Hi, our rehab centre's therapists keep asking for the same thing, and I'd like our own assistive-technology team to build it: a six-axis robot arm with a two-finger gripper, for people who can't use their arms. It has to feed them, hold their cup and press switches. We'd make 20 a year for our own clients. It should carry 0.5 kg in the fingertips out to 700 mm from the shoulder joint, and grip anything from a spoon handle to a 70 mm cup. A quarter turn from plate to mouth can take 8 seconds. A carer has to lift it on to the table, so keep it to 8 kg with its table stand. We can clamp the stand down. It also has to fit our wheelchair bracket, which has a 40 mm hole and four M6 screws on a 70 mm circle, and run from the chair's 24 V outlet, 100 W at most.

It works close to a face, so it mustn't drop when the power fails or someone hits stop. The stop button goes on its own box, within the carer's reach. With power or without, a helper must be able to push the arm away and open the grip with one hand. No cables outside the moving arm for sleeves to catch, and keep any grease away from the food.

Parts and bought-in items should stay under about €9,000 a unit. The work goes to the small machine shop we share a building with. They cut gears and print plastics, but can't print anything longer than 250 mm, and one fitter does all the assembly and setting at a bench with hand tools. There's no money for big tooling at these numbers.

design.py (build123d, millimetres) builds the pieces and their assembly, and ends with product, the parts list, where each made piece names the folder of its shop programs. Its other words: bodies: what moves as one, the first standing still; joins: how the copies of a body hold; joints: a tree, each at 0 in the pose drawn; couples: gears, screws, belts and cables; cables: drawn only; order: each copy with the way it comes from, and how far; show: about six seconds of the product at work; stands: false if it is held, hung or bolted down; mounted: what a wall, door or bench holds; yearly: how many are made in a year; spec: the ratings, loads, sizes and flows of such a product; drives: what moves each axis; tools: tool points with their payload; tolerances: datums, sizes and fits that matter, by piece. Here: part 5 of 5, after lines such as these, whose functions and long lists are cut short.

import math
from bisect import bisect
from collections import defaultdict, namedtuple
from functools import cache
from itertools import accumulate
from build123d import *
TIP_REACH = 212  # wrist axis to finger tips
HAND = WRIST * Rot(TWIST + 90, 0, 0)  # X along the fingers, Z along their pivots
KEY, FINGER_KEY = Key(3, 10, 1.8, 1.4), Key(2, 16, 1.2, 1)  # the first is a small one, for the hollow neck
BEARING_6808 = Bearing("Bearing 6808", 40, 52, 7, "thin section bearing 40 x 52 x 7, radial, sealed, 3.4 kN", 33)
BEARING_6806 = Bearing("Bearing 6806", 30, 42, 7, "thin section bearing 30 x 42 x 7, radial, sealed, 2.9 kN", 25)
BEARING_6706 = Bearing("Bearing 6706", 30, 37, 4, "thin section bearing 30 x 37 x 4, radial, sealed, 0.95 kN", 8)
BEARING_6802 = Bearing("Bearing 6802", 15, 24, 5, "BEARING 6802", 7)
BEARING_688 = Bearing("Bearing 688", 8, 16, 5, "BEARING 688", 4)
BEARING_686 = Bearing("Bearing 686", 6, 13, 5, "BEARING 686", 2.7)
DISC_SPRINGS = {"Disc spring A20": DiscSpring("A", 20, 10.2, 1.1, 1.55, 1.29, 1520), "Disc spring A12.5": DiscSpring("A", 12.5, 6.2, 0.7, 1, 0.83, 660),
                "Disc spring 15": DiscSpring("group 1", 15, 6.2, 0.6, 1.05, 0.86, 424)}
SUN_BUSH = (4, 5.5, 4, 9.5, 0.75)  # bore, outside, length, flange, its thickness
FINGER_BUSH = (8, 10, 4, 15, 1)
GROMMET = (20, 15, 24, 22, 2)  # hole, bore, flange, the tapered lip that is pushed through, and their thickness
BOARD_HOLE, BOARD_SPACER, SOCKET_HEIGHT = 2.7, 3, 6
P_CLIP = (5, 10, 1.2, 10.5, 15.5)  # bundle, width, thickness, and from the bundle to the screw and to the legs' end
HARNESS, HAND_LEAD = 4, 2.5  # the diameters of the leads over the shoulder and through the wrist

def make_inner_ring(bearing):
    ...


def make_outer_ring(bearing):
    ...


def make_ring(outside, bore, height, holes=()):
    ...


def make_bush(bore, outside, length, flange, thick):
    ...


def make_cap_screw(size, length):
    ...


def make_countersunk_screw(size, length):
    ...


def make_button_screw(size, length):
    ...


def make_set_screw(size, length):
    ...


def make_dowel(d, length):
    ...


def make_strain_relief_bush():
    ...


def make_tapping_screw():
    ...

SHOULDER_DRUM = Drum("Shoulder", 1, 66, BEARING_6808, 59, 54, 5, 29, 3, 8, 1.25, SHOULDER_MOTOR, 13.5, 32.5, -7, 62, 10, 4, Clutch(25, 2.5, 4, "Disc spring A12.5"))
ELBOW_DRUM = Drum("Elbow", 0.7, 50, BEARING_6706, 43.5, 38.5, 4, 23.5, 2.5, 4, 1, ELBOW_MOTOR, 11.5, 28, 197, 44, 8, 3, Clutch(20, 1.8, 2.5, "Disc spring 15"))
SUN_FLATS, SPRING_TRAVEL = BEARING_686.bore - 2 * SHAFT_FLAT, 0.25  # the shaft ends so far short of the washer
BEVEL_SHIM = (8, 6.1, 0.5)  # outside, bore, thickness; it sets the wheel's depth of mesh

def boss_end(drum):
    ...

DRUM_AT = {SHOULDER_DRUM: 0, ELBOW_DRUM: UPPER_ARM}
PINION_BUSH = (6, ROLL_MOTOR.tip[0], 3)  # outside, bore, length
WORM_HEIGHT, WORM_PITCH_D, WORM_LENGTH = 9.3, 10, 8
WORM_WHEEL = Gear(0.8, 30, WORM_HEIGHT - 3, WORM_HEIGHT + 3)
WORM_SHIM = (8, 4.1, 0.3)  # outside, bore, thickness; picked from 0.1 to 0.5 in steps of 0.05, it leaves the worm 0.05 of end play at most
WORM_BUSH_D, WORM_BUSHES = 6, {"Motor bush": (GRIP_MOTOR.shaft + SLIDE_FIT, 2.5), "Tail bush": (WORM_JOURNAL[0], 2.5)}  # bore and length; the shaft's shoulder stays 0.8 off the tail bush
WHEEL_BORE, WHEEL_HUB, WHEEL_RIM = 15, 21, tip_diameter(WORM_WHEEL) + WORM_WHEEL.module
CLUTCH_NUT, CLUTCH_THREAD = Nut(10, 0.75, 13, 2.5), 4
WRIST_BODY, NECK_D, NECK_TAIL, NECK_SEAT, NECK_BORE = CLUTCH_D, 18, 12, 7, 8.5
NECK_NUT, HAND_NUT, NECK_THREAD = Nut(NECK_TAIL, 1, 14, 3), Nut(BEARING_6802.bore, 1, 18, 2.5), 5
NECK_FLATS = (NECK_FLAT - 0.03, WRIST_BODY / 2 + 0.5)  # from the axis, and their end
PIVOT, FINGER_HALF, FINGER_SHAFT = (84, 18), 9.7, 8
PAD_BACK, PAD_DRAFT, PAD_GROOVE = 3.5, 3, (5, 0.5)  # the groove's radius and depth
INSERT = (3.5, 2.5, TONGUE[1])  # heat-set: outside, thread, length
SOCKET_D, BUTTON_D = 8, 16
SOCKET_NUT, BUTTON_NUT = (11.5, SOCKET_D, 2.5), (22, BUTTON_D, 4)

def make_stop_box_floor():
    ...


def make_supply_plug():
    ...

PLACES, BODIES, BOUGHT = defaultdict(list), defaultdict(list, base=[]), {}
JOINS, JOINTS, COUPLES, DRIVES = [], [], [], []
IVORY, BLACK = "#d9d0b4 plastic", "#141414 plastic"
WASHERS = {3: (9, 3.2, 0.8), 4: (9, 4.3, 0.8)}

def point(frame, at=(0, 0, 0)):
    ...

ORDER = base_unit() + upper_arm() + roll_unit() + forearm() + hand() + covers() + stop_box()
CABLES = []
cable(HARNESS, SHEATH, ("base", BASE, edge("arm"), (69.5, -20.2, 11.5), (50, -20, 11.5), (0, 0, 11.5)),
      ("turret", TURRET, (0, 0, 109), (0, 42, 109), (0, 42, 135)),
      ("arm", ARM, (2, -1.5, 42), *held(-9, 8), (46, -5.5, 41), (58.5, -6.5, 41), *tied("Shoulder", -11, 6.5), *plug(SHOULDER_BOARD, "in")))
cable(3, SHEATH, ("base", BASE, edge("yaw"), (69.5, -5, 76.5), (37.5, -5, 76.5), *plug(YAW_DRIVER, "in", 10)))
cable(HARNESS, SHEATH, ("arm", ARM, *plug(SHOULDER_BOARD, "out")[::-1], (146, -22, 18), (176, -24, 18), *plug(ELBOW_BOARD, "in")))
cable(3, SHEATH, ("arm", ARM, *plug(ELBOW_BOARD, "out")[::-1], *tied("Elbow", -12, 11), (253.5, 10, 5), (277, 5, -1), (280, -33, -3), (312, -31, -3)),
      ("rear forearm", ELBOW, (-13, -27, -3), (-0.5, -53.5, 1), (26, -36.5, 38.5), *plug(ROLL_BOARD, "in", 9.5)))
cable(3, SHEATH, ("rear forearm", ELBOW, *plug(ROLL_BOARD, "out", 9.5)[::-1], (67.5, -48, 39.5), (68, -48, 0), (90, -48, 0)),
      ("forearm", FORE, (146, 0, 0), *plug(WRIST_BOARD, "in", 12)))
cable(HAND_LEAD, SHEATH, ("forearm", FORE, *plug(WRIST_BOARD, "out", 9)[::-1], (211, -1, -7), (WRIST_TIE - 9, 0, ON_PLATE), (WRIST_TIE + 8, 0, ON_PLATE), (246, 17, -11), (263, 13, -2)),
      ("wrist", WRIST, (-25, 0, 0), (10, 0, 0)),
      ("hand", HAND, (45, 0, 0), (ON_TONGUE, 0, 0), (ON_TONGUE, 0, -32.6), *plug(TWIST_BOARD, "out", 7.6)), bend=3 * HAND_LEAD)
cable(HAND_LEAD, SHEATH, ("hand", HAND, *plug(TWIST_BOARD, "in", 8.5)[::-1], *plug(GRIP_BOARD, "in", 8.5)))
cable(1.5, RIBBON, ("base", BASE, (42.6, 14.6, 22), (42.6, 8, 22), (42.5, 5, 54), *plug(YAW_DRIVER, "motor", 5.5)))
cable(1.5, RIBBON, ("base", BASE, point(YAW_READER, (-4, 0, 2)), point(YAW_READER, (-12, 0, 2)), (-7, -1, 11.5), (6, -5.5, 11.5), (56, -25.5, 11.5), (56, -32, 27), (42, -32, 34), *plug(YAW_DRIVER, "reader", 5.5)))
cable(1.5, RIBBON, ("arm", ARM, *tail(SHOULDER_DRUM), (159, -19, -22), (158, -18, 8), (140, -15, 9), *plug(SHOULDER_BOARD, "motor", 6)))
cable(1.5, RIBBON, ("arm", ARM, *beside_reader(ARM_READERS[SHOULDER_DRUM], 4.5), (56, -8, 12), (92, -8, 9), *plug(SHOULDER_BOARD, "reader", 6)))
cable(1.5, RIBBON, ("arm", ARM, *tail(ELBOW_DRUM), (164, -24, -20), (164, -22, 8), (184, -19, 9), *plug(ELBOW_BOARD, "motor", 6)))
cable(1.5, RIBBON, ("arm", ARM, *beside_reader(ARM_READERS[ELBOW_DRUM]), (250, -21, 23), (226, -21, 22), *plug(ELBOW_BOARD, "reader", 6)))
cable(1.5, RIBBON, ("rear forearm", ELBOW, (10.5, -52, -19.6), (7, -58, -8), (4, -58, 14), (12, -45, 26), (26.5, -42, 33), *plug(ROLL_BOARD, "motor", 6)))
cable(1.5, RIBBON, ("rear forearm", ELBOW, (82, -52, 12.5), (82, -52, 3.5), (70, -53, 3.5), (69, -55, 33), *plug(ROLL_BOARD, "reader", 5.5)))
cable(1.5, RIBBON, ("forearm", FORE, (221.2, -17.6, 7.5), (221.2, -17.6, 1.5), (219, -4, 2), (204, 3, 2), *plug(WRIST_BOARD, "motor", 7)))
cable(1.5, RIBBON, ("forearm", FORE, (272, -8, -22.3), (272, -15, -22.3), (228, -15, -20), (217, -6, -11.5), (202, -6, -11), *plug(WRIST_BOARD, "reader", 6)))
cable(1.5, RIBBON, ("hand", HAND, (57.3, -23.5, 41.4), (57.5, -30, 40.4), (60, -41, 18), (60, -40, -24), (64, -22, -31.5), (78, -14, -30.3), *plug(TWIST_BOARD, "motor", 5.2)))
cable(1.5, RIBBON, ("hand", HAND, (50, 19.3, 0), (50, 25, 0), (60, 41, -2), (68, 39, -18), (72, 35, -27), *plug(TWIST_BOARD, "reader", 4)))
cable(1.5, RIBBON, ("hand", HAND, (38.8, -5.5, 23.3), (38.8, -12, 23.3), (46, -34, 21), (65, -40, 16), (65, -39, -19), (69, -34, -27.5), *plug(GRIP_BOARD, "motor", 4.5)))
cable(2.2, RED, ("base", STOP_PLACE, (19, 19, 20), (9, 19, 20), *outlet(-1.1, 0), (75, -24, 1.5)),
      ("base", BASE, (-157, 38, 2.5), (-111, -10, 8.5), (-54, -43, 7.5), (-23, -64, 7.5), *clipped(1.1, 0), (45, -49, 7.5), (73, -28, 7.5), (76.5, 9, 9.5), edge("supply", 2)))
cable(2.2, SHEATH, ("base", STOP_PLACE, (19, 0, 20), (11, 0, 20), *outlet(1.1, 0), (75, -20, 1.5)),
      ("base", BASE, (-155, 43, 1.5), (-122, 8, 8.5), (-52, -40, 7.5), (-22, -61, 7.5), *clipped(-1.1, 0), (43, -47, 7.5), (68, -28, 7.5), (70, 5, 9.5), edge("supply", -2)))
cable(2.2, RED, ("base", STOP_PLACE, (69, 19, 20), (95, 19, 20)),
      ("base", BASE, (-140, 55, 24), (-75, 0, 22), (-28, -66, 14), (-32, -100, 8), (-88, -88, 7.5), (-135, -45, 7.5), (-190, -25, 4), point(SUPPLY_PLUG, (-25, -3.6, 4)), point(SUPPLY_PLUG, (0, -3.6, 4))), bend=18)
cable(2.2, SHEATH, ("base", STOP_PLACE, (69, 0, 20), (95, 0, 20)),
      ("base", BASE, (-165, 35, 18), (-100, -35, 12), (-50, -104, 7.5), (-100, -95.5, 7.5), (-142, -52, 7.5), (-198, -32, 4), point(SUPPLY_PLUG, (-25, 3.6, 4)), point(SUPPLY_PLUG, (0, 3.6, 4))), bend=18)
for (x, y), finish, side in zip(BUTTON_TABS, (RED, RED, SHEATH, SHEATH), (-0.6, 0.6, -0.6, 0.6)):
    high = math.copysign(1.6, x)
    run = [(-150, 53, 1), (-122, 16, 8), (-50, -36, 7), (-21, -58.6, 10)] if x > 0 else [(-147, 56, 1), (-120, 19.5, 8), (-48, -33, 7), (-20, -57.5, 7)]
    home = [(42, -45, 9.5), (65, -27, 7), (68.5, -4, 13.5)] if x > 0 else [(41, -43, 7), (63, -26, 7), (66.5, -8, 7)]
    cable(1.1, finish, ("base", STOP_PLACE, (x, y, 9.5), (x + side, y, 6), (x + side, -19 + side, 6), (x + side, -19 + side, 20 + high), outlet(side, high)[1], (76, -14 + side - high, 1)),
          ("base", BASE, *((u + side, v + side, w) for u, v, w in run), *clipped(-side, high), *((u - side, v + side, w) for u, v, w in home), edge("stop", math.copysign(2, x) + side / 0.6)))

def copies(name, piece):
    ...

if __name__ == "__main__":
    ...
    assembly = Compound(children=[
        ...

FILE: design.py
        *copies("Socket nut", make_ring(*SOCKET_NUT)),  # Socket nut
        *copies("Strain relief bush", make_strain_relief_bush()),  # Strain relief bush
        *copies("Button nut", make_ring(*BUTTON_NUT)),  # Button nut
        *copies("Stop box floor", make_stop_box_floor()),  # Stop box floor
        *copies("Supply plug", make_supply_plug()),  # Supply plug
        *copies("Bearing 6706 inner ring", make_inner_ring(BEARING_6706)),  # Bearing 6706 inner ring
        *copies("Bearing 6706 outer ring", make_outer_ring(BEARING_6706)),  # Bearing 6706 outer ring
        *copies("Bearing 6802 inner ring", make_inner_ring(BEARING_6802)),  # Bearing 6802 inner ring
        *copies("Bearing 6802 outer ring", make_outer_ring(BEARING_6802)),  # Bearing 6802 outer ring
        *copies("Bearing 6806 inner ring", make_inner_ring(BEARING_6806)),  # Bearing 6806 inner ring
        *copies("Bearing 6806 outer ring", make_outer_ring(BEARING_6806)),  # Bearing 6806 outer ring
        *copies("Bearing 6808 inner ring", make_inner_ring(BEARING_6808)),  # Bearing 6808 inner ring
        *copies("Bearing 6808 outer ring", make_outer_ring(BEARING_6808)),  # Bearing 6808 outer ring
        *copies("Bearing 686 inner ring", make_inner_ring(BEARING_686)),  # Bearing 686 inner ring
        *copies("Bearing 686 outer ring", make_outer_ring(BEARING_686)),  # Bearing 686 outer ring
        *copies("Bearing 688 inner ring", make_inner_ring(BEARING_688)),  # Bearing 688 inner ring
        *copies("Bearing 688 outer ring", make_outer_ring(BEARING_688)),  # Bearing 688 outer ring
        *copies("Board spacer", make_ring(5, BOARD_HOLE, BOARD_SPACER)),  # Board spacer
        *copies("Bush 4", make_bush(*SUN_BUSH)),  # Bush 4
        *copies("Bush 8", make_bush(*FINGER_BUSH)),  # Bush 8
        *copies("Button screw M3x6", make_button_screw(3, 6)),  # Button screw M3x6
        *copies("Button screw M4x6", make_button_screw(4, 6)),  # Button screw M4x6
        *copies("Button screw M4x8", make_button_screw(4, 8)),  # Button screw M4x8
        *copies("Cap screw M1.6x6", make_cap_screw(1.6, 6)),  # Cap screw M1.6x6
        *copies("Cap screw M2.5x10", make_cap_screw(2.5, 10)),  # Cap screw M2.5x10
        *copies("Cap screw M2.5x8", make_cap_screw(2.5, 8)),  # Cap screw M2.5x8
        *copies("Cap screw M2x5", make_cap_screw(2, 5)),  # Cap screw M2x5
        *copies("Cap screw M2x6", make_cap_screw(2, 6)),  # Cap screw M2x6
        *copies("Cap screw M2x8", make_cap_screw(2, 8)),  # Cap screw M2x8
        *copies("Cap screw M3x10", make_cap_screw(3, 10)),  # Cap screw M3x10
        *copies("Cap screw M3x12", make_cap_screw(3, 12)),  # Cap screw M3x12
        *copies("Cap screw M3x8", make_cap_screw(3, 8)),  # Cap screw M3x8
        *copies("Cap screw M4x12", make_cap_screw(4, 12)),  # Cap screw M4x12
        *copies("Cap screw M4x16", make_cap_screw(4, 16)),  # Cap screw M4x16
        *copies("Countersunk screw M2.5x10", make_countersunk_screw(2.5, 10)),  # Countersunk screw M2.5x10
        *copies("Countersunk screw M2.5x16", make_countersunk_screw(2.5, 16)),  # Countersunk screw M2.5x16
        *copies("Countersunk screw M2.5x20", make_countersunk_screw(2.5, 20)),  # Countersunk screw M2.5x20
        *copies("Countersunk screw M2.5x8", make_countersunk_screw(2.5, 8)),  # Countersunk screw M2.5x8
        *copies("Countersunk screw M3x10", make_countersunk_screw(3, 10)),  # Countersunk screw M3x10
        *copies("Countersunk screw M3x12", make_countersunk_screw(3, 12)),  # Countersunk screw M3x12
        *copies("Countersunk screw M3x25", make_countersunk_screw(3, 25)),  # Countersunk screw M3x25
        *copies("Countersunk screw M3x8", make_countersunk_screw(3, 8)),  # Countersunk screw M3x8
        *copies("Countersunk screw M4x12", make_countersunk_screw(4, 12)),  # Countersunk screw M4x12
        *copies("Countersunk screw M6x16", make_countersunk_screw(6, 16)),  # Countersunk screw M6x16
        *copies("Dowel 2.5x6", make_dowel(2.5, 6)),  # Dowel 2.5x6
        *copies("Dowel 2.5x8", make_dowel(2.5, 8)),  # Dowel 2.5x8
        *copies("Dowel 3x10", make_dowel(3, 10)),  # Dowel 3x10
        *copies("Dowel 3x28", make_dowel(3, 28)),  # Dowel 3x28
        *copies("Dowel 3x8", make_dowel(3, 8)),  # Dowel 3x8
        *copies("Dowel 4x10", make_dowel(4, 10)),  # Dowel 4x10
        *copies("Dowel 4x20", make_dowel(4, 20)),  # Dowel 4x20
        *copies("Dowel 5x20", make_dowel(5, 20)),  # Dowel 5x20
        *copies("Set screw M3x4", make_set_screw(3, 4)),  # Set screw M3x4
        *copies("Set screw M3x6", make_set_screw(3, 6)),  # Set screw M3x6
        *copies("Tapping screw", make_tapping_screw()),  # Tapping screw
        *copies("Washer M3", make_ring(*WASHERS[3])),  # Washer M3
        *copies("Washer M4", make_ring(*WASHERS[4])),  # Washer M4
    ])

LIGHT_ALLOY, STEEL = "aluminium 6061-T6", "steel C45"
per_drum = lambda *names: [f"{drum.name} {name}" for drum in DRUM_AT for name in names]
MADE = [("stainless steel 304", "stainless steel", ["Table plate", "Drive pivot", "Idle pivot"]),
        (LIGHT_ALLOY, "aluminium", ["Base foot", "Base housing", "Outer sleeve", "Inner sleeve", "Yaw spindle", "Yaw retainer", "Yaw ring", "Yaw motor plate", *per_drum("yoke", "bearing ring", "input hub", "output hub", "bevel housing", "sun sleeve"),
                                    "Arm plate left", "Arm plate right", "Bulkhead", "Roll motor plate", "Roll housing", "Roll spindle", "Roll clamp ring", "Roll pinion bridge", "Root block", "Forearm bulkhead", "Fork plate left", "Fork plate right",
                                    "Worm bracket", "Wrist shaft", "Wrist neck", "Hand hub", "Hand plate top", "Hand plate bottom", "Finger hub"]),
        # The planets and the output stages' suns are hardened: their flanks bear 610 MPa at the shoulder's rating, and 810 when its clutch slips. The sun shafts' flanks bear 460 at most, and stay soft
        (STEEL, "steel", ["Yaw pinion", "Roll pinion", *per_drum("sun shaft", "sun", "carrier", "slow planet", "fast planet"), "Worm", "Worm clutch disc"]),
        ("phosphor bronze", "bronze", per_drum("clutch disc")),
        ("phenolic laminate", "#8a6234 plastic", ["Yaw wheel", "Roll wheel"]),
        ("acetal (POM)", BLACK, ["Palm"]),
        ("PA12", IVORY, ["Base cover front", "Base cover rear", *(f"{link} cover {side}" for link in ("Shoulder", "Elbow", "Rear", "Forearm") for side in ("left", "right"))]),
        ("PA12", "#dedbd0 plastic", ["Hand cover top", "Hand cover bottom"]),
        ("ABS", "#e9e9e6 plastic", ["Stop box", "Stop box floor", "Board carrier"]),
        ("PA12", BLACK, ["Finger link", "Finger tip", "Hand baffle"]),
        ("rubber NBR", "black rubber", ["Finger pad"]),
        ("FR4", "green", ["Main board", "Driver board"])]
BUTTON = "emergency stop button, 16 mm, latching, two break contacts 24 V 3 A"
THREAD_LOCK = ", set with medium thread lock"
thread = lambda male, d, pitch, end: {"threads": [{"male": male, "d": d, "pitch": pitch, "from": [0, 0, 0], "to": [0, 0, end]}]}
WHEEL_KIND = f"throated worm wheel, module {WORM_WHEEL.module}, {WORM_WHEEL.teeth} teeth, for a worm of {WORM_PITCH_D} with one start, bronze, bore {WHEEL_BORE}"
BOUGHT |= {"Board spacer": {"bought": "round spacer M2.5 x 3, bore 2.7, outside 5, nylon", "material": "PA6", "finish": "white plastic"},
           "Worm wheel": {"bought": f"{WHEEL_KIND}, keyway {KEY.width}", "material": "phosphor bronze", "finish": "brass"},
           "Clutch worm wheel": {"bought": f"{WHEEL_KIND}, without hub", "material": "phosphor bronze", "finish": "brass"},
           **{name: {"bought": f"oiled sintered bronze bush {bore:.0f} x {WORM_BUSH_D} x {length}", "material": "sintered bronze", "finish": "bronze"}
              for name, (bore, length) in (WORM_BUSHES | {"Pinion bush": PINION_BUSH[1:]}).items()},
           **{name: {"bought": f"parallel key DIN6885 A {key.width} x {key.width} x {key.length}, steel C45", "material": STEEL, "finish": "steel"} for name, key in (("Key", KEY), ("Finger key", FINGER_KEY))},
           **{name: {"bought": f"thin nut M{nut.d}x{nut.pitch}, hexagon {nut.flats}, {nut.thick} thick, steel{lock}", "material": "steel", "finish": "zinc steel", **thread(False, nut.d, nut.pitch, nut.thick)}
              for name, nut, lock in (("Neck nut", NECK_NUT, ""), ("Hand nut", HAND_NUT, THREAD_LOCK), ("Clutch nut", CLUTCH_NUT, THREAD_LOCK))},
           **{name: {"bought": f"disc spring DIN 2093 {s.series}, {s.outside} x {s.bore} x {s.thick}, {s.free} high when free, {s.newtons} N", "material": "spring steel", "finish": "blackened steel"} for name, s in DISC_SPRINGS.items()},
           **{name: {"bought": f"shim ring {bore:.0f} x {outside} x {thick}, steel, DIN 988", "material": "steel", "finish": "steel"} for name, (outside, bore, thick) in (("Worm shim", WORM_SHIM), ("Bevel shim", BEVEL_SHIM))},
           "Washer M3": {"bought": "large washer ISO 7093, {1} x {0} x {2}, steel".format(*WASHERS[3]), "material": "steel", "finish": "zinc steel"},
           "Washer M4": {"bought": "ISO7089 M4"},
           "Harness grommet": {"bought": "rubber grommet for a {0} mm hole, {0} x {1}, 3 mm panel".format(*GROMMET), "material": "rubber", "finish": "black rubber", "flexible": True},
           "Insert": {"bought": f"INSERT M{INSERT[1]}x{INSERT[2]}"},
           **{name: {"bought": f"nylon P-clip {d} mm, 10 wide, M4, grey", "material": "PA6", "finish": "#9a9a9c plastic", "flexible": True} for name, d in (("P-clip", P_CLIP[0]), ("Harness clip", HARNESS))},
           "Strain relief bush": {"bought": "strain relief bushing, hole 10 x 9, round cord 5", "material": "PA6", "finish": BLACK},
           "Stop button": {"bought": BUTTON, "material": "PA6", "finish": "#d8d8d4 plastic", "grams": 12, **thread(True, BUTTON_D, 1, -12)},
           "Button nut": {"bought": "ring nut M16 x 1", "material": "PA6", "finish": BLACK, **thread(False, BUTTON_D, 1, BUTTON_NUT[2])},
           "Socket nut": {"bought": "ring nut M8 x 0.75", "material": "brass C360", "finish": "brass", **thread(False, SOCKET_D, 0.75, SOCKET_NUT[2])},
           "Stop button head": {"bought": BUTTON, "material": "PC", "finish": "#7a1018 plastic", "grams": 5},
           "Supply plug": {"bought": "keyed battery plug, two poles, 30 A", "material": "PA6", "finish": "#b82020 plastic", "grams": 4},
           **{f"Banana {kind} {colour}": {"bought": f"4 mm banana {kind}, 24 A, {colour}", "material": "PA6", "finish": finish, "grams": 4, **(thread(True, SOCKET_D, 0.75, -14) if kind == "socket" else {})}
              for kind in ("socket", "plug") for colour, finish in (("black", BLACK), ("red", "#b82020 plastic"))}}

product = {
    "name": "Six-axis assistive robot arm with gripper",
    "yearly": 20,
    "pieces": {**{name: {"folder": name.lower().replace(" ", "_"), "material": material, "finish": finish} for material, finish, names in MADE for name in names}, **BOUGHT},
    "bodies": dict(BODIES),
    "joins": JOINS,
    "joints": JOINTS,
    "couples": COUPLES,
    "drives": DRIVES,
    "tools": [{"on": "Finger tip-1", "at": point(HAND, (TIP_REACH - 8, PIVOT[1] + PAD_BACK, 0)), "payload_kg": 0.5}],
    "cables": CABLES,
    "order": ORDER,
    "show": [{"move": {"yaw": 35, "shoulder": 38, "elbow": 45, "wrist": -20, "twist": -37, "grip": 15}, "seconds": 1.8},
             {"move": {"grip": -6}, "seconds": 0.6},
             {"move": {"yaw": -45, "shoulder": 5, "elbow": 22, "roll": -70, "wrist": -10, "twist": 70}, "seconds": 2},
             {"move": {"yaw": 0, "shoulder": 0, "elbow": 0, "roll": 0, "wrist": 0, "twist": 0, "grip": 0}, "seconds": 1.6}],
    # The plate is clamped to the table, since the arm would tip it at full reach. The clamps are left out, and the stop box lies loose on its leads
    "stands": False,
    "mounted": ["Table plate-1"],
    "tolerances": {"Wrist neck": {"features": [{"at": [way * NECK_FLATS[0], 0, (NECK_SEAT + NECK_FLATS[1]) / 2], "place": 0.025} for way in (-1, 1)]},
                   **{f"{drum.name} sun shaft": {"features": [{"at": [way * SUN_FLATS / 2, 0, boss_end(drum) - drum.clutch.thick], "place": 0.015} for way in (-1, 1)]} for drum in (SHOULDER_DRUM, ELBOW_DRUM)}},
    "spec": {"grams": 7100, "volts": 24, "watts": 100},
}
